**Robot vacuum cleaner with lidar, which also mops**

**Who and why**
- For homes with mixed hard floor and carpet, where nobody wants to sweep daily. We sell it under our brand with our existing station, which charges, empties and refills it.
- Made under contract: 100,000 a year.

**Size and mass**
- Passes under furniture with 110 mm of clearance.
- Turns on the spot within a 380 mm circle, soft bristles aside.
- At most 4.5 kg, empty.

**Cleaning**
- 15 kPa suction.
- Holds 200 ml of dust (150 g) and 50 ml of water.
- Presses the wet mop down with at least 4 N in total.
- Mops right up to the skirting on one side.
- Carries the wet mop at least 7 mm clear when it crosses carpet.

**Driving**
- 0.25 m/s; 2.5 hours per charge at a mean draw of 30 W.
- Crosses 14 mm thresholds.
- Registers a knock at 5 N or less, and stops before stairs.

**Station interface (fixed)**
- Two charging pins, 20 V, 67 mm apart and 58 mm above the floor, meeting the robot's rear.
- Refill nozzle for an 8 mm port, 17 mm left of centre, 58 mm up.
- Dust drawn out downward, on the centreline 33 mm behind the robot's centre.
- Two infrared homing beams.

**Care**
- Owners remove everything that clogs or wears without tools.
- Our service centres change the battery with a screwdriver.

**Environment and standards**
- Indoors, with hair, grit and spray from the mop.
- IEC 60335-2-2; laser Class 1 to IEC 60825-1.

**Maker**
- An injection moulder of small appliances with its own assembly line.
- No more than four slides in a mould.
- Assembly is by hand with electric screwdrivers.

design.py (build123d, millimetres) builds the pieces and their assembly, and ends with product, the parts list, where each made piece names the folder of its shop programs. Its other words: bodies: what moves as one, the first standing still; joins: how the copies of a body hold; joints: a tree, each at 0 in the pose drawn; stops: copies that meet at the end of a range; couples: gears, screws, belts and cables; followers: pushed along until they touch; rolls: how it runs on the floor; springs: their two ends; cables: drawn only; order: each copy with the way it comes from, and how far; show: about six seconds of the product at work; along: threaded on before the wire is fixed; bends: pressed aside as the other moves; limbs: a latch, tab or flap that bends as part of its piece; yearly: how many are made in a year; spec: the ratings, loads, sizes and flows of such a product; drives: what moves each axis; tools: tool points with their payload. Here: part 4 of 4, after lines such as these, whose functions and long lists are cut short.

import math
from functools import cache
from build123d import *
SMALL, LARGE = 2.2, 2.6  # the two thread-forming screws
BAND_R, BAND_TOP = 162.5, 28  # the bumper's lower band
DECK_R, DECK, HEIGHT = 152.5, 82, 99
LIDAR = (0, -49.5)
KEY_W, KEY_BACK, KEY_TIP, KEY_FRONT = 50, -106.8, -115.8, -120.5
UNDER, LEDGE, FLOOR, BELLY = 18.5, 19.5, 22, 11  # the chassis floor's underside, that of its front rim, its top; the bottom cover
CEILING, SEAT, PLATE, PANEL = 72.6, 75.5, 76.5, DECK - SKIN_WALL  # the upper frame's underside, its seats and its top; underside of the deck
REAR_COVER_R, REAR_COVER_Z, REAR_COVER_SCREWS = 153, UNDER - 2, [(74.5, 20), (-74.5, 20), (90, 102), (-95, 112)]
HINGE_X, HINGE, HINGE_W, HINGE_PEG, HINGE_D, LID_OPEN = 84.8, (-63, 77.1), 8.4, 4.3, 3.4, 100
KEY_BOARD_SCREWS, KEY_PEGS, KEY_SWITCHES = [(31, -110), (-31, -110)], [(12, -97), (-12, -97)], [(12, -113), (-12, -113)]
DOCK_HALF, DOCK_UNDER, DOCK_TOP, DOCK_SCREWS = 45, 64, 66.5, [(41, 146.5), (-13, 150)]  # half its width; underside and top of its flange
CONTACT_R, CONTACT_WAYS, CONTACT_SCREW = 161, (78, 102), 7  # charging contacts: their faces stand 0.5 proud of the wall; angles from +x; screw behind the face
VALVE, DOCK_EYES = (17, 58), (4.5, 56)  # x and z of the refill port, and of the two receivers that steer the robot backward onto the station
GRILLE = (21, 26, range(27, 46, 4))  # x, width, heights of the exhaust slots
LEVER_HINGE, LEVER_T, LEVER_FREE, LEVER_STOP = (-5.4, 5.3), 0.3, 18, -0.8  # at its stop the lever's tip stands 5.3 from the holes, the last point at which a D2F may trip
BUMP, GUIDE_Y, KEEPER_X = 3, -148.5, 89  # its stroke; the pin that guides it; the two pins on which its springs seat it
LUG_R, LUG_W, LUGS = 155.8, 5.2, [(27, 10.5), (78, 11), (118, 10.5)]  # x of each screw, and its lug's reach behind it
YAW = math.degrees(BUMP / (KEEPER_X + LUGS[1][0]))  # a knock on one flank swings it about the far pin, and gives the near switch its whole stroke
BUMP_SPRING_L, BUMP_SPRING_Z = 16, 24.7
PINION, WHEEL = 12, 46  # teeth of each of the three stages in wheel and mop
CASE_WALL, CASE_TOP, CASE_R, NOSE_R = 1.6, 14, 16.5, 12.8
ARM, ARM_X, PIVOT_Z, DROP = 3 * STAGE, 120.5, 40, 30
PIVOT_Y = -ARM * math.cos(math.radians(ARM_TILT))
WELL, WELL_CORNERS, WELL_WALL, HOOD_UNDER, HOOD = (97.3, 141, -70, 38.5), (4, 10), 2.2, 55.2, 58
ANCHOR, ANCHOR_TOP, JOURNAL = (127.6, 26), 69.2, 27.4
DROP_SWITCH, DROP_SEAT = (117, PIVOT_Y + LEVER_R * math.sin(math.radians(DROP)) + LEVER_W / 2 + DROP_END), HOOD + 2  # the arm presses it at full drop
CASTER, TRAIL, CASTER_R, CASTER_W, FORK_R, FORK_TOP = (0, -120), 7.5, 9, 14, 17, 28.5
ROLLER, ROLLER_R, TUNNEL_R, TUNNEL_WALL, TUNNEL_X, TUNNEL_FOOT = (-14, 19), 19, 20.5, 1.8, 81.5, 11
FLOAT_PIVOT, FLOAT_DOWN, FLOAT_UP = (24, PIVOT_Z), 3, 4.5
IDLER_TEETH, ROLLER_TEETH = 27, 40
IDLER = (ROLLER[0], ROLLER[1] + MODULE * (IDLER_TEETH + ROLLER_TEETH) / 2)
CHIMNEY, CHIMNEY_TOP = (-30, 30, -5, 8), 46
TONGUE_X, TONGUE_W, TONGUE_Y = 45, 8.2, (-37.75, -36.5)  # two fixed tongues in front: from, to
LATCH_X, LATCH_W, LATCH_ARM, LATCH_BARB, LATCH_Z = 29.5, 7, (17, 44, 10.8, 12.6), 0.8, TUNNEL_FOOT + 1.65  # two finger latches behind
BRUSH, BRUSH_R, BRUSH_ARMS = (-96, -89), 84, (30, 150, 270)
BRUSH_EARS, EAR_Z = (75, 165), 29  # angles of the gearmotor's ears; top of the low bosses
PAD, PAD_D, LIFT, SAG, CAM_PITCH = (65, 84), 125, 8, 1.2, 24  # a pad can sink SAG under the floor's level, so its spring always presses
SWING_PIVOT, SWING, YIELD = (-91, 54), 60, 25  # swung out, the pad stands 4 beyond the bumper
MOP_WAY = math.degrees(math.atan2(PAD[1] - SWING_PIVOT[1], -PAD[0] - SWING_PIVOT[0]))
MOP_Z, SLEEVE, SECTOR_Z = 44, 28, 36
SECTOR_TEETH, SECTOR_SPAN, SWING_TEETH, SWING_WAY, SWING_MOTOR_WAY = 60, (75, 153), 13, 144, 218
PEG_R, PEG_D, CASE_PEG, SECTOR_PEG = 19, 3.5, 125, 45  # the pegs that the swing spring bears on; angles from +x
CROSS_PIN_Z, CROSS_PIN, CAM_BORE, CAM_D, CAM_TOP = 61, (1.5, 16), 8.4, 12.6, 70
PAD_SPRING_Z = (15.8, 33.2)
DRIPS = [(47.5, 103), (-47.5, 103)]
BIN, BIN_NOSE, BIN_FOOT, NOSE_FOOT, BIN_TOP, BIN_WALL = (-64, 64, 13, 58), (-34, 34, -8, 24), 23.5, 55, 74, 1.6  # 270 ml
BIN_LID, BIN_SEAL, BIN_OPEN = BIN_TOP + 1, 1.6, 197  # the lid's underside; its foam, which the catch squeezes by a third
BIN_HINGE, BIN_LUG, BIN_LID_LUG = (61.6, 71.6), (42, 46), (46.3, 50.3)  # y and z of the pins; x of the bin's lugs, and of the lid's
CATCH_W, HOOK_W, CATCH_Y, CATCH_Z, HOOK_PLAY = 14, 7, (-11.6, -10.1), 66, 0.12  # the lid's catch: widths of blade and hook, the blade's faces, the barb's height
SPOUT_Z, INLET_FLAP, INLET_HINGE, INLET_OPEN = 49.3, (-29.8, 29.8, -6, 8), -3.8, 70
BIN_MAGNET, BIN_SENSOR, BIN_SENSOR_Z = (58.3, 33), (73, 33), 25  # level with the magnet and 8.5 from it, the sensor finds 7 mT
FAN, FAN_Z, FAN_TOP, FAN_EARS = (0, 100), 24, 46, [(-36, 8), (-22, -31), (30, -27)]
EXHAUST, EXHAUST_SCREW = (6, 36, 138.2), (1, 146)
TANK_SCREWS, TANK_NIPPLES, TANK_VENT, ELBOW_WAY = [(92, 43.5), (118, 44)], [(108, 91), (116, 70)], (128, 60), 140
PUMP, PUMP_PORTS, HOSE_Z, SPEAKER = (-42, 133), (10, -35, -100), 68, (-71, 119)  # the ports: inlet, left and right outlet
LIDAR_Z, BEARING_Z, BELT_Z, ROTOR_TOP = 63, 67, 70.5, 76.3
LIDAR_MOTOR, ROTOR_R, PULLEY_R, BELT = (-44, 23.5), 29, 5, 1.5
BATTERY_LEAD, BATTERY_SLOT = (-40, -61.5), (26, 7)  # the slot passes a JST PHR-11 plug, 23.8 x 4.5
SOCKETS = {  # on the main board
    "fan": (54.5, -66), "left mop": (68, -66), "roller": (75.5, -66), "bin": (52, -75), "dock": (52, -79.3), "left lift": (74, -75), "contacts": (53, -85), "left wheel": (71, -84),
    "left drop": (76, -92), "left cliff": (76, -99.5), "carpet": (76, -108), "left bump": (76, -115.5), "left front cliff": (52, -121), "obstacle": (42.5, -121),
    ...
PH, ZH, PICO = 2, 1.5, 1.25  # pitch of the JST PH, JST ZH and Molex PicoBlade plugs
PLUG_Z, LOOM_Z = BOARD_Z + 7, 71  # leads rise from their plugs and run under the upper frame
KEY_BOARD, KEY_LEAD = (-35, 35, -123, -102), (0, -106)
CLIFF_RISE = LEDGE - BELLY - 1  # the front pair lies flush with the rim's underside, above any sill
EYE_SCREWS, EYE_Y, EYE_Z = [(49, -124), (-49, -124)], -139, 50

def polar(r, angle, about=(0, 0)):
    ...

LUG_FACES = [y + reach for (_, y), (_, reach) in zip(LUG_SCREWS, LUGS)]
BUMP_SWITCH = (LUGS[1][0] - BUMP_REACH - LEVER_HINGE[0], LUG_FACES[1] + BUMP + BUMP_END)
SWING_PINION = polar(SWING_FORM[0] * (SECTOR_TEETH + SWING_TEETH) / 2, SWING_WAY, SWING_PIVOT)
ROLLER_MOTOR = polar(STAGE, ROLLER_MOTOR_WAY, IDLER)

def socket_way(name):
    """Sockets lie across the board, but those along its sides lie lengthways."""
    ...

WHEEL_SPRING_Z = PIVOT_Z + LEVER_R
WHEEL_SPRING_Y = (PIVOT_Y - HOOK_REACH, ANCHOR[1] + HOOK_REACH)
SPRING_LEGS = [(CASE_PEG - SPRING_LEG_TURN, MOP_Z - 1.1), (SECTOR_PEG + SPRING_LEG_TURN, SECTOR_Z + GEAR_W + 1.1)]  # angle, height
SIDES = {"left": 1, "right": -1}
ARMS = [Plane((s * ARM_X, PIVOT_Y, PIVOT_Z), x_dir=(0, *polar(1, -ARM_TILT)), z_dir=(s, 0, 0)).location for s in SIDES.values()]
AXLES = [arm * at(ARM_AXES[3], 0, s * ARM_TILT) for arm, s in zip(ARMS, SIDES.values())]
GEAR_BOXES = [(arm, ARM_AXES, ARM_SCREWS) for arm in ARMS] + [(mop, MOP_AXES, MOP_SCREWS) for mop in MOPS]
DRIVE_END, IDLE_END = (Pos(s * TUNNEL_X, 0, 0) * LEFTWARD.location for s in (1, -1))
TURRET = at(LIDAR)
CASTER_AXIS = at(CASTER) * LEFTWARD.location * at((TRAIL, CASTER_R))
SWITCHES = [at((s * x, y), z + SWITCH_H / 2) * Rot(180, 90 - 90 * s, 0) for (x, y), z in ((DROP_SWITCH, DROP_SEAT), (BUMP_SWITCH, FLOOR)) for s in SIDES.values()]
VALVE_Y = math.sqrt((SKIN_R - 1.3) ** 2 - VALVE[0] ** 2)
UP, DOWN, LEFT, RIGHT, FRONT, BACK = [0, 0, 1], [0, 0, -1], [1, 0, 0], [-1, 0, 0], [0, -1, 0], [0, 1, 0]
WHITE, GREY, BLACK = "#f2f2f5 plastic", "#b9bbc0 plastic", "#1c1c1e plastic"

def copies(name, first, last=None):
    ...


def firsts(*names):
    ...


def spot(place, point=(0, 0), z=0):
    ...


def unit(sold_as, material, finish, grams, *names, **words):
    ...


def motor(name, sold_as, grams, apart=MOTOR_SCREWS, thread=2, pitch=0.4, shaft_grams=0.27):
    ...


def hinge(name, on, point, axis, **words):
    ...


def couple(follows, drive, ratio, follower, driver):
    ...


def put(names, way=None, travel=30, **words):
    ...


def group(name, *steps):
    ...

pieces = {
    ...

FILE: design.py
    **unit("washer-head tapping screw 2.2 x 6.5", "steel", "zinc steel", [0.5, 0.5], "Spring screw", "Switch screw", threads=[{"male": True, "d": SMALL, "pitch": -1, "from": [0, 0, 0], "to": [0, 0, -6.5]}]),
    **unit("coiled spring pin 1.5 x 16", "spring steel", "steel", [0.16], "Cross pin"),
    **unit("coiled spring pin 2 x 8, ISO 8750", "stainless steel 304", "stainless steel", [0.14], "Bin pin"),
    **unit("sintered bronze bush 6 x 10 x 6", "sintered bronze", "bronze", [2], "Axle bush"),
    **unit("sintered bronze bush 4 x 7 x 3", "sintered bronze", "bronze", [0.5], "Small bush"),
    **unit("wrap-spring one-way clutch, wire 0.6, 9 coils wound 0.3 tight for a 20 drum, 0.5 N m", "spring steel", "steel", [1.4], "One-way clutch", flexible=True),
    **unit("torsion spring, wire 1.5, 2 coils of 30, 260 N mm as fitted", "spring steel", "steel", [1.8], "Swing spring", flexible=True),
    **motor("Wheel motor", "brushed DC motor 370, 12 V, 5600 rpm, 4.5 mN m, with Hall encoder", 58),
    **motor("Mop motor", "brushed DC motor 320, 12 V, 12000 rpm, 3 mN m", 38),
    **motor("Roller motor", "brushed DC motor RS-385, 12 V, 9000 rpm, 9 mN m", 75, 16, 2.5, 0.45, 0.48),
    **motor("Lidar motor", "flat brushed DC motor RF-300, 5 V, 2400 rpm, 0.5 mN m", 22),
    **unit("side brush gear motor 12 V, 200 rpm, 0.03 N m, 40:1", "steel", GREY, [58], "Brush motor"),
    **unit("side brush gear motor 12 V, 200 rpm, 0.03 N m, 40:1", "acetal (POM)", BLACK, [0.7], "Brush motor shaft"),
    **unit("micro worm gear motor N20, 12 V, 40 rpm, 0.06 N m", "steel", "zinc steel", [17, 0.6], "Swing motor", "Swing motor shaft"),
    **unit("brushless motor with suction fan, 14.4 V 60 W, 15 kPa, with driver and speed signal", "PBT-GF30", BLACK, [122, 18], "Fan", "Impeller"),
    **unit("two-outlet dosing pump 5 V 1 W", "PP", GREY, [40], "Pump"),
    **unit("refill check valve 8 mm with hose barb", "acetal (POM)", GREY, [2], "Refill valve"),
    **unit("barbed elbow 2 mm with a barbed plug-in stem", "PP", "white plastic", [0.15], "Elbow"),
    **unit("barbed breather plug 3 mm with a watertight PTFE membrane", "PP", "white plastic", [0.1], "Breather"),
    **unit("pleated E11 filter 76 x 20 x 10 in a gasketed frame", "paper", "white", [10], "Filter"),
    **unit("nylon bristle tuft in a ferrule, 72 long", "PA6", "#151515 plastic", [0.5], "Tuft", flexible=True),
    **unit("round drive belt 1.5 mm, endless, 210 long", "TPU", "black rubber", [0.5], "Lidar belt"),
    **unit("laser triangulation head 5 V, 780 nm, with angle light barrier", "PC", BLACK, [34], "Optical head"),
    **unit("power coil 5 V with optical data receiver, in a ferrite pot", "ferrite", "copper", [7], "Fixed coil"),
    **unit("power pick-up coil with optical data sender, in a ferrite pot", "ferrite", "copper", [4], "Turning coil"),
    **unit("lithium-ion battery pack 14.4 V 5200 mAh, 4S2P, 10 A, with protection, thermistor and socket", "lithium-ion cells", "blue plastic", [410], "Battery"),
    **unit("line-laser obstacle sensor 5 V, with camera and homing receivers", "PC", BLACK, [32], "Obstacle sensor"),
    **unit("twin infrared docking receiver 3.3 V, 38 kHz", "PC", BLACK, [1.2], "Dock sensor"),
    **unit("infrared wall sensor 3.3 V", "PC", BLACK, [4], "Wall sensor"),
    **unit("infrared cliff sensor 3.3 V", "PC", "#303034 plastic", [4], "Cliff sensor"),
    **unit("ultrasonic carpet sensor 5 V, 300 kHz", "ABS", BLACK, [6], "Carpet sensor"),
    **unit("Hall sensor board 3.3 V", "FR4", "green", [0.5], "Bin sensor"),
    **unit("reflective light sensor board 3.3 V, with light guide", "FR4", "green", [0.5], "Lift sensor"),
    **unit("voice loudspeaker 28 mm, 8 ohm, 1 W", "zinc steel", "zinc steel", [5.5], "Speaker"),
    **unit("lever microswitch D2F-01FL, 30 V 0.1 A, 0.25 N", "pbt", BLACK, [0.5], "Switch"),
    **unit("lever microswitch D2F-01FL, 30 V 0.1 A, 0.25 N", "stainless steel 301", "stainless steel", [0.1], "Switch lever"),
}

CATCH_OUT, CATCH_IN = -6.5, 3.5  # degrees by which a thumb bends the bin's catch to open the lid, and the detent to let the bin pass
bodies = {
    "frame": firsts("Chassis"),
    "lid": ["Lid-1", "Lid hinge-1", "Lid hinge-2", "Magnet-2"],
    "bumper": firsts("Bumper", "Bumper strip", "Front window", "Side window") + copies("Strip screw", 1, 6),
    "bin": firsts("Bin", "Bin flap", "Filter") + ["Magnet-3"] + copies("Bin pin", 1, 2),
    "bin lid": firsts("Bin lid", "Bin seal"),
    "inlet flap": firsts("Inlet flap"),
    "caster swivel": firsts("Caster fork", "Caster pin"),
    "caster roll": firsts("Caster roller"),
    "roller float": firsts("Roller housing", "Roller gear case", "Roller gear cover", "Roller end plate", "Roller motor", "Idler pin", "Drive bearing outer", "Roller cap", "Cap bearing inner",
                           "Roller guard", "Guard lip", "Bellows") + copies("Roller screw", 1, 7) + copies("Roller motor screw", 1, 2),
    "roller": firsts("Roller gear", "Drive bearing inner", "Roller core", "Roller vanes", "Cap bearing outer"),
    "roller idler": firsts("Roller idler"),
    "roller motor": firsts("Roller motor shaft", "Roller pinion"),
    "side brush": firsts("Brush motor shaft", "Brush hub") + copies("Tuft", 1, 3),
    "pad swing": firsts("Swing sector"),
    "swing motor": firsts("Swing motor shaft", "Swing pinion"),
    "lidar": firsts("Lidar rotor", "Lidar hood", "Optical head", "Lidar bearing outer", "Turning coil") + copies("Lidar screw", 1, 4),
    "lidar motor": firsts("Lidar motor shaft", "Lidar pulley"),
    "fan": firsts("Impeller"),
    "pad yield": [f"{name}-2" for name in ("Mop case", "Mop cover", "Mop motor", "One-way clutch", "Lift sensor", "Lift sensor screw")] + ["Small bush-4", "Small bush-6", "Spring washer-4"]
    + copies("Gear pin", 7, 8) + copies("Motor screw", 7, 8) + copies("Gear case screw", 12, 14),
}
joints = [
    hinge("lid", "frame", [0, *HINGE], LEFT, range=[0, LID_OPEN], holds_by="hand"),
    {"name": "bumper", "type": "turn-slide", "on": "frame", "moves": "bumper", "at": [0, GUIDE_Y, FLOOR], "axis": BACK, "about": UP, "range": {"slide": [0, BUMP], "turn": [-YAW, YAW]},
     "after": {"bumper.slide": KEEPER_X * math.radians(YAW)}},
    {"name": "bin", "type": "slide", "on": "frame", "moves": "bin", "at": [0, BIN[2], BIN_FOOT], "axis": UP, "range": [0, 60], "comes_out": True, "holds_by": "hand",
     "after": {"lid": LID_OPEN, "bin catch": CATCH_IN}},
    hinge("bin lid", "bin", [0, *BIN_HINGE], RIGHT, range=[0, BIN_OPEN], holds_by=firsts("Bin lid", "Bin"), after={"lid": LID_OPEN, "bin": 60, "bin catch": CATCH_OUT}),
    hinge("inlet flap", "bin", [0, INLET_HINGE, NOSE_FOOT + BIN_WALL + 0.5], LEFT, range=[0, INLET_OPEN], flexes="Inlet flap-1", holds_by="load"),
    hinge("caster swivel", "frame", [*CASTER, FORK_TOP], UP),
    hinge("caster roll", "caster swivel", spot(CASTER_AXIS), LEFT),
    hinge("roller float", "frame", [0, *FLOAT_PIVOT], LEFT, range=[-FLOAT_UP, FLOAT_DOWN], lifted=True, holds_by="load"),
    hinge("roller", "roller float", [0, *ROLLER], LEFT),
    hinge("roller idler", "roller float", spot(DRIVE_END, IDLER, 6), LEFT),
    hinge("roller motor", "roller float", spot(DRIVE_END, ROLLER_MOTOR), LEFT),
    hinge("side brush", "frame", [*BRUSH, UNDER], UP),
    hinge("pad swing", "frame", [*SWING_PIVOT, SECTOR_Z], UP, range=[0, SWING]),
    hinge("pad yield", "pad swing", [*SWING_PIVOT, MOP_Z], UP, range=[-YIELD, 0], after={"pad swing": SWING}),
    hinge("swing motor", "frame", [*SWING_PINION, SECTOR_Z], UP),
    hinge("lidar", "frame", [*LIDAR, BELT_Z], UP),
    hinge("lidar motor", "frame", spot(TURRET, LIDAR_MOTOR, LIDAR_Z), UP),
    hinge("fan", "frame", [*FAN, FAN_Z + 8], UP),
]
couples = [
    couple("roller idler", "roller", -ROLLER_TEETH / IDLER_TEETH, "Roller idler-1", "Roller gear-1"),
    couple("roller motor", "roller idler", -WHEEL / PINION, "Roller pinion-1", "Roller idler-1"),
    couple("swing motor", "pad swing", -SECTOR_TEETH / SWING_TEETH, "Swing pinion-1", "Swing sector-1"),
    {"follows": "lidar motor", "drive": "lidar", "between": firsts("Lidar pulley", "Lidar rotor"), "belt": "Lidar belt-1"},
]
drives = [
    {"joint": "roller", "by": firsts("Roller motor", "Roller motor shaft"), "rated": 0.04, "peak": 0.1, "speed": 8400},
    {"joint": "side brush", "by": firsts("Brush motor", "Brush motor shaft"), "rated": 0.03, "peak": 0.08, "speed": 1200},
    {"joint": "pad swing", "by": firsts("Swing motor", "Swing motor shaft"), "rated": 0.24, "peak": 0.5, "speed": 52},
    {"joint": "lidar", "by": firsts("Lidar motor", "Lidar motor shaft"), "rated": 0.002, "peak": 0.008, "speed": 1800},
    {"joint": "fan", "by": firsts("Fan", "Impeller"), "rated": 0.011, "peak": 0.02, "speed": 240000},
]
stops = [
    {"joint": "lid", "at": 0, "between": firsts("Lid", "Upper frame")},
    {"joint": "lid", "at": LID_OPEN, "between": firsts("Lid hinge", "Front panel")},
    {"joint": "bumper.slide", "at": 0, "between": firsts("Bumper strip", "Chassis")},
    {"joint": "bumper.slide", "at": BUMP, "between": firsts("Bumper strip", "Chassis")},
    {"joint": "bin", "at": 0, "between": firsts("Bin", "Chassis")},
    {"joint": "roller float", "at": FLOAT_DOWN, "between": firsts("Roller end plate", "Chassis")},
    {"joint": "roller float", "at": -FLOAT_UP, "between": firsts("Roller end plate", "Chassis")},
    *({"joint": "pad swing", "at": end, "between": firsts("Swing sector", "Chassis")} for end in (0, SWING)),
    *({"joint": "pad yield", "at": end, "between": ["Mop case-2", "Swing sector-1"]} for end in (0, -YIELD)),
]
springs = [{"copy": "Swing spring-1", **{end: [body, [*polar(PEG_R, a, SWING_PIVOT), z]] for end, body, (a, z) in zip(("to", "from"), ("pad yield", "pad swing"), SPRING_LEGS)}}]
joins = [
    *([hinge_arm, "Lid-1", "weld"] for hinge_arm in copies("Lid hinge", 1, 2)),
    *([a, b, "glue"] for a, b in (("Magnet-1", "Upper frame-1"), ("Magnet-2", "Lid-1"), ("Magnet-3", "Bin-1"))),
    *([*firsts(a, b), "glue"] for a, b in (("Front window", "Bumper"), ("Side window", "Bumper"), ("Guard lip", "Roller guard"), ("Filter seal", "Duct hood"), ("Fan seal", "Duct floor"),
                                           ("Battery pad", "Chassis"), ("Speaker", "Chassis"), ("Fixed coil", "Lidar base"), ("Turning coil", "Lidar rotor"),
                                           ("Bin seal", "Bin lid"), ("Dock sensor", "Dock panel"))),
    *([*firsts(a, b), "glue"] for a, b in (("Roller pinion", "Roller motor shaft"), ("Swing pinion", "Swing motor shaft"))),  # a flat drives each pinion; retaining compound keeps it on
    *([flap, "Bin-1", "glue"] for flap in firsts("Bin flap", "Inlet flap")),  # each along its front edge only, about which it bends open
    *([*firsts(a, b), "press"] for a, b in (("Refill valve", "Dock panel"), ("Breather", "Tank lid"),
                                            ("Idler pin", "Roller gear case"), ("Drive bearing outer", "Roller gear case"), ("Drive bearing inner", "Roller gear"),
                                            ("Cap bearing outer", "Roller core"), ("Cap bearing inner", "Roller cap"), ("Bellows", "Roller housing"),
                                            ("Lidar bearing inner", "Lidar base"), ("Lidar bearing outer", "Lidar rotor"), ("Lidar pulley", "Lidar motor shaft"))),
    ["Filter-1", "Bin-1", "press"],  # its gasket is 0.4 tight; it pulls out by its tabs to be washed
    *([pin, "Bin-1", "press"] for pin in copies("Bin pin", 1, 2)),
    *([*firsts(a, b), "weld"] for a, b in (("Duct hood", "Duct floor"), ("Tank", "Tank lid"))),
    ["Keys-1", "Front panel-1", "weld"],  # the panel's pegs are melted over the spine
    *([bristles, "Brush hub-1", "weld"] for bristles in copies("Tuft", 1, 3)),
    *([elbow, "Tank lid-1", "press"] for elbow in copies("Elbow", 1, 2)),
    ["Roller vanes-1", "Roller core-1", "overmould"],
    *([*firsts(a, b), "snap"] for a, b in (("Roller guard", "Roller housing"), ("Caster stem", "Chassis"), ("Caster pin", "Caster fork"), ("Brush hub", "Brush motor shaft"))),
]
bends = [["Bellows-1", "Bin-1"], *([bristles, other] for bristles in copies("Tuft", 1, 3) for other in ("Tyre-2", "Roller guard-1", "Roller vanes-1"))]
modules, followers = [], []


def three_stages(n, output, on, out_gear, case, motor_name, k, axis):
    """Bodies, joints, couples and joins of gear box n, from its output back to the motor; gives the steps that put its motor and gears in."""
    place, axes, _ = GEAR_BOXES[n - 1]
    first, second = f"First gear-{n}", f"Second gear-{n}"
    pins, shaft, pinion = copies("Gear pin", 2 * n - 1, 2 * n), f"{motor_name} shaft-{k}", f"Pinion-{n}"
    drive, driver = output, out_gear
    for name, parts, point in (("second gear", [second], axes[2]), ("first gear", [first], axes[1]), ("motor", [pinion, shaft], axes[0])):
        name = f"{output} {name}"
        bodies[name] = parts
        joints.append(hinge(name, on, spot(place, point, 6), axis))
        couples.append(couple(name, drive, -WHEEL / PINION, parts[0], driver))
        drive, driver = name, parts[0]
    joins.extend([[pinion, shaft, "glue"], *([pin, case, "press"] for pin in pins)])
    back = [-v for v in axis]
    return [put(pins, axis), put([f"{motor_name}-{k}", shaft], back, 50), put(copies("Motor screw", 2 * n - 1, 2 * n), axis), put(pinion, axis), put(first, axis), put(second, axis)]

for k, (side, s) in enumerate(SIDES.items(), 1):
    out, inward = [s, 0, 0], [-s, 0, 0]
    arm, wheel, case, housing = f"{side} arm", f"{side} wheel", f"{side.title()} arm-1", f"{side.title()} wheel housing-1"
    cover, bush, small_bush_k, axle_k, hub_k, tyre_k, gear_k = (f"{name}-{k}" for name in ("Arm cover", "Axle bush", "Small bush", "Axle", "Hub", "Tyre", "Axle gear"))
    screws = copies("Gear case screw", 4 * k - 3, 4 * k)
    bodies[arm] = [case, cover, bush, small_bush_k, f"Wheel motor-{k}", f"Spring screw-{k}", *screws, *copies("Gear pin", 2 * k - 1, 2 * k), *copies("Motor screw", 2 * k - 1, 2 * k)]
    bodies[wheel] = [axle_k, hub_k, tyre_k, gear_k]
    joints += [hinge(arm, "frame", spot(ARMS[k - 1]), LEFT, range=[-DROP, 0], lifted=True), hinge(wheel, arm, spot(AXLES[k - 1]), out)]
    stops += [{"joint": arm, "at": end, "between": [case, housing]} for end in (0, -DROP)]
    drives.append({"joint": wheel, "by": [f"Wheel motor-{k}", f"Wheel motor shaft-{k}"], "rated": 0.2, "peak": 0.6, "speed": 480})
    springs += [{"copy": f"Wheel spring-{k}", "from": [arm, [s * ANCHOR[0], WHEEL_SPRING_Y[0], WHEEL_SPRING_Z]], "to": ["frame", [s * ANCHOR[0], WHEEL_SPRING_Y[1], WHEEL_SPRING_Z]]},
                {"copy": f"Bumper spring-{k}", "from": ["bumper", [s * LUGS[0][0], LUG_FACES[0], BUMP_SPRING_Z]], "to": ["frame", [s * LUGS[0][0], LUG_FACES[0] + BUMP_SPRING_L, BUMP_SPRING_Z]]}]
    joins += [[bush, case, "press"], [small_bush_k, cover, "press"], [hub_k, axle_k, "overmould"], [axle_k, gear_k, "press"], [tyre_k, hub_k, "overmould"]]
    for name, n, presser in ((f"{side} drop switch", k, case), (f"{side} bump switch", k + 2, "Bumper-1")):
        bodies[name], place = [f"Switch lever-{n}"], SWITCHES[n - 1]
        pivot = spot(place, LEVER_HINGE)
        joints.append(hinge(name, "frame", pivot, [round(a - b) for a, b in zip(spot(place, LEVER_HINGE, 1), pivot)], range=[LEVER_STOP - LEVER_FREE, 0]))
        followers.append({"joint": name, "between": [f"Switch lever-{n}", presser], "toward": 1})
    modules += [
        group(wheel, put(axle_k), put(hub_k, out, 45), put(tyre_k, in_place="poured")),  # the hub is moulded over the axle and the tyre over the hub
        group(f"{side} arm cover", put(cover), put(small_bush_k, inward)),
        group(arm, put(case), put(bush, inward), *three_stages(k, wheel, arm, gear_k, case, "Wheel motor", k, out), put(f"@{wheel}", inward, 45), put(gear_k, out),
              put(f"@{side} arm cover", out), put(screws, out)),
    ]

    # the mop unit: the left one is fixed, the right one swings
    n, carrier, spin, lift = k + 2, ("frame", "pad yield")[k - 1], f"{side} pad", f"{side} pad lift"
    case, cam, turn = f"Mop case-{k}", f"{side.title()} cam gear-1", -s * 360 * LIFT / CAM_PITCH
    ends = sorted([turn, -turn * SAG / LIFT])  # at work the pin bears on the cam's upright face, and slides up it as the floor asks
    spindle_k, pin_k, holder_k, cloth_k, clutch_k = (f"{name}-{k}" for name in ("Spindle", "Cross pin", "Pad holder", "Pad", "One-way clutch"))
    lower, upper = copies("Spring washer", 2 * k - 1, 2 * k)
    sleeve, sleeve_k = f"{side} lift sleeve", f"Lift sleeve-{k}"
    bodies[spin], bodies[sleeve] = [cam], [sleeve_k]
    bodies[lift] = [spindle_k, pin_k, holder_k, cloth_k, lower, f"Magnet-{k + 3}"]
    joints += [hinge(spin, carrier, [s * PAD[0], PAD[1], MOP_Z + CASE_TOP], UP),
               {"name": lift, "type": "screw", "on": spin, "moves": lift, "at": [s * PAD[0], PAD[1], CROSS_PIN_Z], "axis": UP, "pitch": -s * CAM_PITCH, "range": ends, "lifted": True},
               {"name": sleeve, "type": "slide", "on": lift, "moves": sleeve, "at": [s * PAD[0], PAD[1], CROSS_PIN_Z], "axis": UP, "range": [-LIFT, SAG]}]
    followers.append({"joint": sleeve, "between": [sleeve_k, cam], "toward": -1})  # it turns with the pin, and stays on the gear as the pin rises
    stops += [{"joint": lift, "at": end, "between": [pin_k, cam]} for end in ends]
    drives.append({"joint": spin, "by": [f"Mop motor-{k}", f"Mop motor shaft-{k}"], "rated": 0.13, "peak": 0.3, "speed": 1080})  # run backward, it lifts the pad
    springs.append({"copy": f"Pad spring-{k}", "from": [lift, [s * PAD[0], PAD[1], PAD_SPRING_Z[0]]], "to": [carrier, [s * PAD[0], PAD[1], PAD_SPRING_Z[1]]]})
    joins += [[f"Small bush-{n}", case, "press"], [f"Small bush-{n + 2}", case, "press"], [clutch_k, f"Mop cover-{k}", "press"],
              [pin_k, spindle_k, "press"], [f"Magnet-{k + 3}", holder_k, "glue"], [f"Magnet-{k + 3}", spindle_k, "magnet"],
              [cloth_k, holder_k, "glue"]]  # the cloth hangs on hook tape, which is stuck to the holder
    modules += [
        group(f"{side} spindle", put(spindle_k), put(lower, UP, 55), put(f"Pad spring-{k}", UP, 55), put(upper, UP, 40)),
        group(f"{side} mop", put(case), put(f"Small bush-{n}", DOWN), put(f"Small bush-{n + 2}", UP), *three_stages(n, spin, carrier, cam, case, "Mop motor", k, UP), put(cam, UP),
              put(f"@{side} spindle", DOWN, 50), put(pin_k, [*polar(1, (-90, MOP_WAY)[k - 1]), 0], 25), put(sleeve_k, UP),
              put(f"Mop cover-{k}", UP), put(copies("Gear case screw", 3 * k + 6, 3 * k + 8), UP), put(clutch_k, UP), put(f"Lift sensor-{k}", UP), put(f"Lift sensor screw-{k}", UP)),
        group(f"{side} pad", put(holder_k), put(f"Magnet-{k + 3}", UP), put(cloth_k, DOWN)),
    ]

order = [
    *modules,
    group("roller drive", put("Roller gear case-1"), put(firsts("Drive bearing outer", "Drive bearing inner"), RIGHT), put("Idler pin-1", LEFT), put(firsts("Roller motor", "Roller motor shaft"), RIGHT),
          put(copies("Roller motor screw", 1, 2), LEFT), put("Roller gear-1", LEFT), put("Roller idler-1", LEFT), put("Roller pinion-1", LEFT), put("Roller gear cover-1", LEFT),
          put(copies("Roller screw", 1, 3), LEFT)),
    group("roller module", put("Roller housing-1"), put("@roller drive", LEFT, 50), put(copies("Roller screw", 4, 5), LEFT), put("Roller end plate-1", RIGHT),
          put(copies("Roller screw", 6, 7), RIGHT), put("Bellows-1", UP)),
    group("roller", put("Roller core-1"), put("Roller vanes-1", in_place="poured"),  # the vanes are injected over the core
          put(firsts("Cap bearing outer", "Cap bearing inner"), RIGHT), put("Roller cap-1", RIGHT)),
    group("guard", put("Roller guard-1"), put("Guard lip-1", FRONT, 10)),
    group("lidar head", put("Lidar rotor-1"), put("Turning coil-1", UP), put("Optical head-1", UP), put(copies("Lidar screw", 1, 2), UP), put("Lidar hood-1", UP), put(copies("Lidar screw", 3, 4), DOWN)),
    group("lidar", put("Lidar base-1"), put("Fixed coil-1", UP), put(firsts("Lidar bearing inner", "Lidar bearing outer"), UP), put(firsts("Lidar motor", "Lidar motor shaft"), DOWN),
          put(copies("Motor screw", 9, 10), UP), put("Lidar pulley-1", UP), put("@lidar head", UP), put("Lidar belt-1", in_place="wound")),  # the belt is stretched on
    group("tank", put("Tank-1"), put("Tank lid-1", UP, 45), put(copies("Elbow", 1, 2) + ["Breather-1"], UP)),
    group("inlet duct", put("Duct floor-1"), put("Duct hood-1", UP), put("Fan seal-1", DOWN), put("Filter seal-1", FRONT)),
    group("bin lid", put("Bin lid-1"), put("Bin seal-1", DOWN)),
    group("bin", put("Bin-1"), put("Magnet-3", UP, 60), put("Inlet flap-1", UP), put("Bin flap-1", DOWN), put("Filter-1", BACK), put("@bin lid", path=[[0, -1, 0], [0, 0, 30]]),
          put("Bin pin-1", LEFT), put("Bin pin-2", RIGHT)),
    group("dock panel", put("Dock panel-1"), put(firsts("Refill valve", "Dock sensor"), FRONT), put(copies("Charging contact", 1, 2), UP), put(copies("Panel screw", 7, 8), UP)),
    group("lid", put("Lid-1"), put(copies("Lid hinge", 1, 2), DOWN), put("Magnet-2", DOWN)),
    group("front panel", put("Front panel-1"), put("Keys-1", DOWN)),
    group("top", put("Upper frame-1"), put("Magnet-1", UP), put(firsts("Turret cap", "Key board"), UP), put(copies("Deck screw", 1, 6), UP),
          put("@lid", UP, 40), put("@front panel", UP, 40), put(copies("Panel screw", 1, 6), DOWN)),
    group("bumper", put("Bumper-1"), put("Front window-1", BACK), put("Side window-1", LEFT)),
    group("caster", put("Caster fork-1"), put("Caster stem-1", DOWN, 40)),
    group("caster roller", put("Caster roller-1"), put("Caster pin-1", LEFT)),
    group("side brush", put("Brush hub-1"), put(copies("Tuft", 1, 3), UP)),
    put("Chassis-1"),
    put(copies("Cliff sensor", 1, 4) + firsts("Carpet sensor", "Bin sensor", "Speaker", "Pump"), UP, 60),
    put(firsts("Swing motor", "Swing motor shaft"), UP, 60), put("Swing pinion-1", UP), put(copies("Sensor screw", 1, 10), UP, 40),
    put(firsts("Brush motor", "Brush motor shaft"), UP, 60), put(copies("Module screw", 1, 2), UP, 40),
    *(put([f"Switch-{k}", f"Switch lever-{k}"], UP, 45) for k in (3, 4)), put(copies("Switch screw", 3, 4) + copies("Bumper spring", 1, 2), UP, 45),
    put("Nose weight-1", UP, 45), put(copies("Weight screw", 1, 2), UP),
    put("@roller module", UP, 70), put("@left arm", UP, 70), put("@right arm", UP, 70),
    put(firsts("Left wheel housing", "Right wheel housing"), UP, 40), put(copies("Housing screw", 1, 6), UP),
    *(put([f"Switch-{k}", f"Switch lever-{k}"], UP) for k in (1, 2)), put(copies("Switch screw", 1, 2), UP),
    *(put(f"Wheel spring-{k}", turn={"at": [0, PIVOT_Y, WHEEL_SPRING_Z], "axis": LEFT, "angle": 10}, path=[[8 * s, 0, 0], [0, 0, 30]]) for k, s in enumerate(SIDES.values(), 1)),  # onto the peg, then down over the post
    put("Spring screw-1", LEFT), put("Spring screw-2", RIGHT), put(copies("Spring screw", 3, 4), UP), put("Wall sensor-1", UP), put("Sensor screw-11", UP),
    put("Swing sector-1", UP, 40), put("Swing spring-1", UP, 40), put("@right mop", UP, 70), put("@left mop", UP, 70),
    put(firsts("Fan", "Impeller"), UP, 50), put(copies("Module screw", 3, 5), UP, 40),
    put("@tank", UP, 50), put("@inlet duct", UP), put(firsts("Exhaust duct", "Obstacle sensor"), UP, 50), put(copies("Module screw", 6, 12), UP),
    put("@dock panel", UP, 60), put("Main board-1", UP), put("@lidar", UP), put(copies("Module screw", 13, 16) + copies("Board screw", 1, 4) + copies("Housing screw", 7, 8), UP),
    put("@bin", UP, 60), put("@top", UP, 90), put(copies("Frame screw", 1, 8), DOWN, 60),
    put("@bumper", FRONT, 180), put("Bumper strip-1", DOWN), put(copies("Strip screw", 1, 6), DOWN),
    put("Battery pad-1", DOWN, 55), put("Battery-1", DOWN, 55), put(firsts("Bottom cover", "Rear cover"), DOWN), put(copies("Cover screw", 1, 10), DOWN),
    put("@caster", DOWN, 40), put("@caster roller", DOWN),  # a thumb pushes the stem home by its head, before the roller covers it
    put("@roller", path=[[-6.6, 0, 0], [0, 0, -45]]), put("@guard", turn={"at": [0, TONGUE_Y[1], LATCH_Z], "axis": RIGHT, "angle": 12}, path=[[0, -1.5, 0], [0, 0, -30]]),
    put("@side brush", DOWN), put("@left pad", DOWN), put("@right pad", DOWN),
]


def run(d, finish, *corners):
    """A lead or hose through corners (x, y, z), each bent round 3.3 diameters. A fourth word names the moving body that carries a corner."""
    points, owners = [Vector(c[:3]) for c in corners], [c[3] if c[3:] else "frame" for c in corners]
    ways = [(b - a).normalized() for a, b in zip(points, points[1:])]
    through = [(owners[0], points[0], ways[0])]
    for owner, point, before, after in zip(owners[1:], points[1:], ways, ways[1:]):
        back = 3.3 * d * math.tan(math.radians(before.get_angle(after)) / 2)
        through += [(owner, point - before * back, before), (owner, point + after * back, after)] if back > 0.3 else [(owner, point, (before + after).normalized())]
    through.append((owners[-1], points[-1], ways[-1]))
    return {"d": d, "finish": finish, "through": [[owner, [round(v, 2) for v in point], [round(v, 3) for v in way]] for owner, point, way in through]}


def in_loom(corners):
    """Corners without a height lie in the loom."""
    return [c if c[2:] else (*c, LOOM_Z) for c in corners]


def from_plug(socket, along, corners):
    """The way from a place along a plug on the main board."""
    start = polar(along, socket_way(socket), SOCKETS[socket])
    return [(*start, PLUG_Z), *in_loom((start, *corners))]


def lead(socket, *corners, along=0, finish="blue rubber"):
    """A flat lead of three or four cores, or a single wire."""
    return run(1.2, finish, *from_plug(socket, along, corners))


def pair(socket, *corners, d=0.9, plug=(PH, 2, 1, 2), tails=([], [])):
    """A black and a red wire side by side; plug: pitch, ways, red's pin, black's pin. They end on a plug, or part along their tails to two terminals."""
    pitch, count, red, black = plug
    corners = from_plug(socket, pitch * (red + black - count - 1) / 2, corners)
    points = [Vector(c[:3]) for c in corners]
    ways = [(b - a).normalized() for a, b in zip(points, points[1:])]
    side = Vector(polar(1, socket_way(socket)))
    shifts = [side * pitch * (black - red) / 2]
    for before, after in zip(ways, ways[1:]):
        mitre = side - before * side.dot(before + after) / before.dot(before + after)
        shifts.append(mitre * (d + 0.1) / 2)
        side = mitre - after * mitre.dot(after)
    shifts.append(side * (d + 0.1 if tails[0] else PH) / 2)
    wire = lambda s: [(*(p + shift * s), *c[3:]) for p, shift, c in zip(points, shifts, corners)]
    return [run(d, BLACK, *wire(1), *in_loom(tails[0])), run(d, RED, *wire(-1), *in_loom(tails[1]))]


def down(point, z):
    return point, (*point, z)


def left_loom(lane):
    """Between lidar and roller motor, and along the bin's left side."""
    x = 36.5 + 1.5 * (lane % 3)
    z = LOOM_Z - 1.5 * (lane // 3)
    return (x, -52, z), (x, 5 - 1.5 * (lane % 3), z), (x + 33, 8 - 1.5 * (lane % 3), z), (x + 33, 24, z)


def right_loom(lane):
    return (-68 - 1.5 * lane, -50), (-68 - 1.5 * lane, 26)


def to_contact(k):
    """A wire ends in an eyelet under the contact's screw."""
    return [(*polar(CONTACT_R - back, CONTACT_WAYS[k]), DOCK_TOP + 0.65) for back in (20, CONTACT_SCREW + 2.2)]


RED, BLACK, SILICONE = "red rubber", "black rubber", "clear"
PUMP_IN, PUMP_LEFT, PUMP_RIGHT = ([(*polar(r, a, PUMP), HOSE_Z) for r in (9, 20)] for a in PUMP_PORTS)
TANK_OUT, TANK_IN = ([(*polar(r, ELBOW_WAY, p), HOSE_Z) for r in (7, 17)] for p in TANK_NIPPLES)

# Supply rails
#   pack 14.4 V, 8.4 A on full suction with a low pack, through the 10 A slow fuse F1: lead "battery", five 2 A contacts a pole, with the thermistor
#   charger BQ24650, from the contacts (20 V, leads "contacts", 2 A fuse): 1 A, 16.8 V +-0.6%, with precharge and thermistor; it needs no controller, so it wakes a flat pack
#   motor rail 14.4 V, 8 A: from the pack through Q1, which the controller opens on a key press, a drop or bump switch, or its watchdog
#   5 V, 2 A: step-down U3, from the contacts through a diode, or from the pack through a latch that the power key closes and the controller holds; off, the robot takes under 0.1 mA
#   5 V of lidar, obstacle and carpet sensor, 0.6 A: through a switch, on only during a run; 3.3 V, 0.5 A: regulator U4, from 5 V
# Motors (driver, peak current, guard, lead)
#   wheels: two bridges, 1.3 A, limited to 1.5 A, "left wheel" and "right wheel", which also carry the Hall encoders to the controller's timers
#   pads: two bridges, 1.4 A, current read and 0.5 A PTC, "left mop" and "right mop"; swing: a bridge, 0.4 A, "swing", run for a set time against its stops
#   roller: low-side switch, 2 A, current read and 1.1 A PTC, "roller"; side brush: the same, 0.6 A, 0.25 A PTC, "side brush"
#   pump: low-side switch on 5 V, 0.3 A, "pump"; lidar: the same, 0.2 A, "lidar motor"
#   fan: its own driver on the motor rail, 5 A, 6 A fuse, three 2 A contacts a pole, with speed command and signal, "fan"
# Sensors and keys (input, lead)
#   motion controller U1: the four "cliff" leads, "wall", "carpet", "bin", "dock", and both "lift", "drop" and "bump" leads
#   navigation and radio module U2: "lidar" (5 V to the fixed coil, data back), "obstacle", "keys"; the amplifier: "speaker"
# There is no brake and no emergency stop: the bridges brake by shorting their motors. The pump doses only while the right pad is in.
cables = [
    # its loop lets the pack come out below to be unplugged
    *pair("battery", *down((-40, -82.5), 60.5), (-40, -71, 60.5), (-14, -71, 60.5), (-14, BATTERY_LEAD[1], 60.5), (-26, BATTERY_LEAD[1], 60.5), d=1.4, plug=(PH, 11, 5, 7),
          tails=[[(BATTERY_LEAD[0] + x, BATTERY_LEAD[1], z) for z in (60.5, 48.8)] for x in (2, -2)]),
    lead("contacts", (46, -70), *left_loom(0), (69.5, 56), (46, 72), (38, 92), (38, 128), *to_contact(0), along=-PH / 2, finish=RED),
    lead("contacts", (45, -72, 69.5), (44, -60, 69.5), *left_loom(3), (69.5, 55, 69.5), (45, 70, 69.5), (34, 92), (20, 124), (-24, 128), *to_contact(1), along=PH / 2, finish=BLACK),
    lead("dock", (42, -74, 68), *left_loom(6), (69.5, 56, 68), (46, 71, 68), (35.5, 92, 69.5), (21.5, 124, 70.3), (4, 139, 70.3), (4, 139, DOCK_EYES[1]), (4, 151, DOCK_EYES[1])),
    *pair("fan", *left_loom(1), (71, 57), (47, 74), (36, 92), *down((28, 106), FAN_TOP), d=1.2, plug=(PH, 8, 3, 4)),
    *pair("left mop", *left_loom(2), (72.5, 58), (51, 76), (52, 110), *down((46.2, 120.4), 30), tails=([(46.2, 120.9, 23), (58, 121.8, 23), (69.8, 129.6, 23)], [(46.2, 119.9, 23), (59.3, 118.2, 23)])),
    lead("left lift", (66, -58, 69.5), *left_loom(4), (71, 58, 69.5), (51, 75, 69.5), (51, 101, 68.2), (64, 101, 68.2)),
    lead("bin", (43, -66, 69.5), *left_loom(5)[:3], (68, 24, 69.5), (68, BIN_SENSOR[1], 69.5), (68, BIN_SENSOR[1], BIN_SENSOR_Z + 4.5)),
    *pair("roller", (66, -52), *down((47, -41), 56), (37.5, -39, 52), d=1.2,
          tails=[[(x, y, z, "roller float") for x in (37.5, 42.5)] for y, z in ((-29.4, 51.3), (-12.7, 58.6))]),
    lead("carpet", *down((94, -90), EAR_Z + 1.2)),
    *pair("obstacle", *down((25, -134), EYE_Z + 13), plug=(ZH, 4, 1, 2)),
    # its loop, 170 long, lets the top stand 90 above the chassis while it is plugged in
    *pair("keys", (-36, -128), (24, -128), (24, -96), (-14, -96), (-14, KEY_LEAD[1]), KEY_LEAD, (*KEY_LEAD, SEAT), plug=(PICO, 4, 1, 2)),
    *pair("lidar", *down((-42, -71), 58), (0, -53.3, 58), (0, -53.3, LIDAR_Z + 2), plug=(ZH, 3, 1, 2)),
    *(run(0.6, finish, *((x, LIDAR[1], ROTOR_TOP + z, "lidar") for z in (2.2, 3.5))) for x, finish in ((6, RED), (-6, BLACK))),  # turning coil to optical head
    *pair("lidar motor", *down((-60, -40.5), 57), plug=(ZH, 2, 1, 2), tails=([(-59.6, -40.2, 50), (-52, -29, 50), (-40.5, -19.3, 50)], [(-60.4, -40.8, 50), (-48.4, -33.3, 50)])),
    *pair("side brush", (-66, -91), *down((-99, -92), 55)),
    lead("wall", (-110, -95), (-134, -60), *down((-145.5, -31), HOOD + 7.7)),
    *pair("speaker", *right_loom(0), (-68, 54), (-46, 72), (-46, 92), (-54, 110), *down(SPEAKER, FLOOR + 5), plug=(PICO, 2, 1, 2)),
    *pair("pump", *right_loom(1), (-69.5, 55), (-47.5, 73), (-48, 92), (-55, 110), *down((-58, 131), 40), (-50.5, 132, 40), plug=(ZH, 2, 1, 2)),
    # it passes outside the pivot, so that it slackens as the pad swings out
    lead("right lift", *right_loom(2), (-76, 33, 68.2), (-103, 45, 68.2), (-104, 60, 68.2), (-86, 79, 68.2, "pad yield"), (-79.1, 75.6, 68.2, "pad yield")),
    # its loop pays out as the pad swings out
    *pair("right mop", *right_loom(3), *down((-72.5, 39), 58), (-72.5, 22, 58), (-72.5, 22, 44), (-72.5, 39, 44), (-72.5, 39, 23), (-69.5, 50, 23),
          tails=[[(-77.5, 50.6, 23.3, "pad yield"), (-82.8, 54.3, 23.3, "pad yield")], [(-77.5, 50.1, 22.7, "pad yield"), (-86, 53, 23, "pad yield"), (-98.6, 52.7, 23, "pad yield")]]),
    *pair("swing", *right_loom(4), (-78, 38), (-104, 42), *down((-133.5, 56.5), FLOOR + 11.3)),
    run(3, SILICONE, *TANK_OUT, (80, 112, HOSE_Z), (52, 112, HOSE_Z), (26, 135, HOSE_Z), *PUMP_IN[::-1]),
    run(3, SILICONE, *PUMP_LEFT, (-12, 123.5, HOSE_Z), (18, 123.5, HOSE_Z), (*DRIPS[0], HOSE_Z), (*DRIPS[0], REAR_COVER_Z)),
    run(3, SILICONE, PUMP_RIGHT[0], (*DRIPS[1], HOSE_Z), (*DRIPS[1], REAR_COVER_Z)),
    run(3, SILICONE, (VALVE[0], VALVE_Y - 16, VALVE[1]), (VALVE[0], 128, VALVE[1]), (36, 114, 64.5), (60, 108, 64.5), (84, 106, 64.5), *TANK_IN[::-1]),
]
for side, s in SIDES.items():
    cables += [
        *pair(f"{side} wheel", *down((s * 76, -52), 49), (s * 87.3, -52, 49, f"{side} arm"), d=1.2, plug=(PH, 6, 1, 2)),
        *pair(f"{side} drop", (s * 108, -88), (s * 114.5, -70), (s * 114.5, -38), plug=(PICO, 2, 1, 2),
              tails=[down((s * (DROP_SWITCH[0] - x), DROP_SWITCH[1] + 4.2), DROP_SEAT + 3.5) for x in (0, 5.08)]),
        *pair(f"{side} bump", *down((s * 86, -116), 46), (s * 76, BUMP_SWITCH[1] + 4.1, 38), plug=(PICO, 2, 1, 2),  # to the make contact and the common
              tails=[[(s * (BUMP_SWITCH[0] - x), BUMP_SWITCH[1] + 4.1, z) for z in (32, FLOOR + 3.5)] for x in (0, 5.08)]),
        lead(f"{side} cliff", (s * 110, -92), (s * 133, -58), (s * 141, -38), *down((s * 146.5, -7), EAR_Z + 1.2)),
        lead(f"{side} front cliff", *down((s * 50, -136), EAR_Z + CLIFF_RISE + 1.2)),
    ]

LIFT_TURN = 360 * LIFT / CAM_PITCH
WORKING = lambda t: {"lidar": 720 * t, "side brush": 360 * t, "roller": 720 * t, "fan": 1440 * t}
product = {
    "name": "Robot vacuum and mop with lidar",
    "yearly": 100000,
    "pieces": pieces,
    "bodies": bodies,
    "joins": joins,
    "joints": joints,
    "stops": stops,
    "couples": couples,
    "followers": followers,
    "drives": drives,
    "springs": springs,
    "bends": bends,
    "limbs": [
        *({"name": name, "of": "Keys-1", "box": [[min(0, s * 27), KEY_FRONT - 1, PANEL - 2], [max(0, s * 27), KEY_PEGS[0][1] - 3.5, DECK + 1]],
           "at": [s * KEY_PEGS[0][0], KEY_PEGS[0][1] - 3.5, PANEL - 0.7], "axis": LEFT, "range": [0, 2.6]} for name, s in (("power key", 1), ("home key", -1))),
        {"name": "bin catch", "of": "Bin lid-1", "box": [[-CATCH_W, CATCH_Y[0] - 3, NOSE_FOOT], [CATCH_W, BIN_NOSE[2] - 0.3, BIN_LID - 0.1]],
         "at": [0, sum(CATCH_Y) / 2, BIN_LID - 0.1], "axis": LEFT, "range": [CATCH_OUT, CATCH_IN]},
    ],
    "rolls": {"along": FRONT, "wheels": [["left wheel", "Tyre-1"], ["right wheel", "Tyre-2"], ["caster roll", "Caster roller-1"]]},
    "cables": cables,
    "order": order,
    "tools": [{"on": "Bin-1", "at": [0, (BIN[2] + BIN[3]) / 2, BIN_FOOT + 20], "payload_kg": 0.15}, {"on": "Tank-1", "at": [*TANK_NIPPLES[1], FLOOR + 20], "payload_kg": 0.06}],  # dust, water
    "show": [
        {"move": {"roll": 150, "left pad": -540, "right pad": 540, **WORKING(1.5)}, "seconds": 1.5, "steady": True},
        {"move": {"roll": 300, "left pad": -1080, "right pad": 1080, "pad swing": SWING, **WORKING(3)}, "seconds": 1.5, "steady": True},
        {"move": {"roll": 400, "left pad": -1440, "right pad": 1440, "pad swing": 0, "bumper.slide": BUMP, **WORKING(4)}, "seconds": 1, "steady": True},
        {"move": {"roll": 340, "left pad": LIFT_TURN - 1440, "right pad": 1440 - LIFT_TURN, "left pad lift": -LIFT_TURN, "right pad lift": LIFT_TURN, "bumper.slide": 0, **WORKING(5)}, "seconds": 1},
        {"move": {"lid": LID_OPEN}, "seconds": 1.2},
    ],
    "spec": {"size": [2 * BAND_R, None, HEIGHT], "grams": 4000, "volts": 14.4, "watts": 30, "run_hours": 2.5,  # watts: the mean over a run
             "flows": [{"of": "air", "bar": 0.15, "in": [0, (CHIMNEY[2] + CHIMNEY[3]) / 2, CHIMNEY_TOP - 3], "out": [GRILLE[0], EXHAUST_SCREW[1], (FLOOR + FAN_TOP) / 2],
                        "open": {"inlet flap": INLET_OPEN}}]},  # suction, not pressure
}
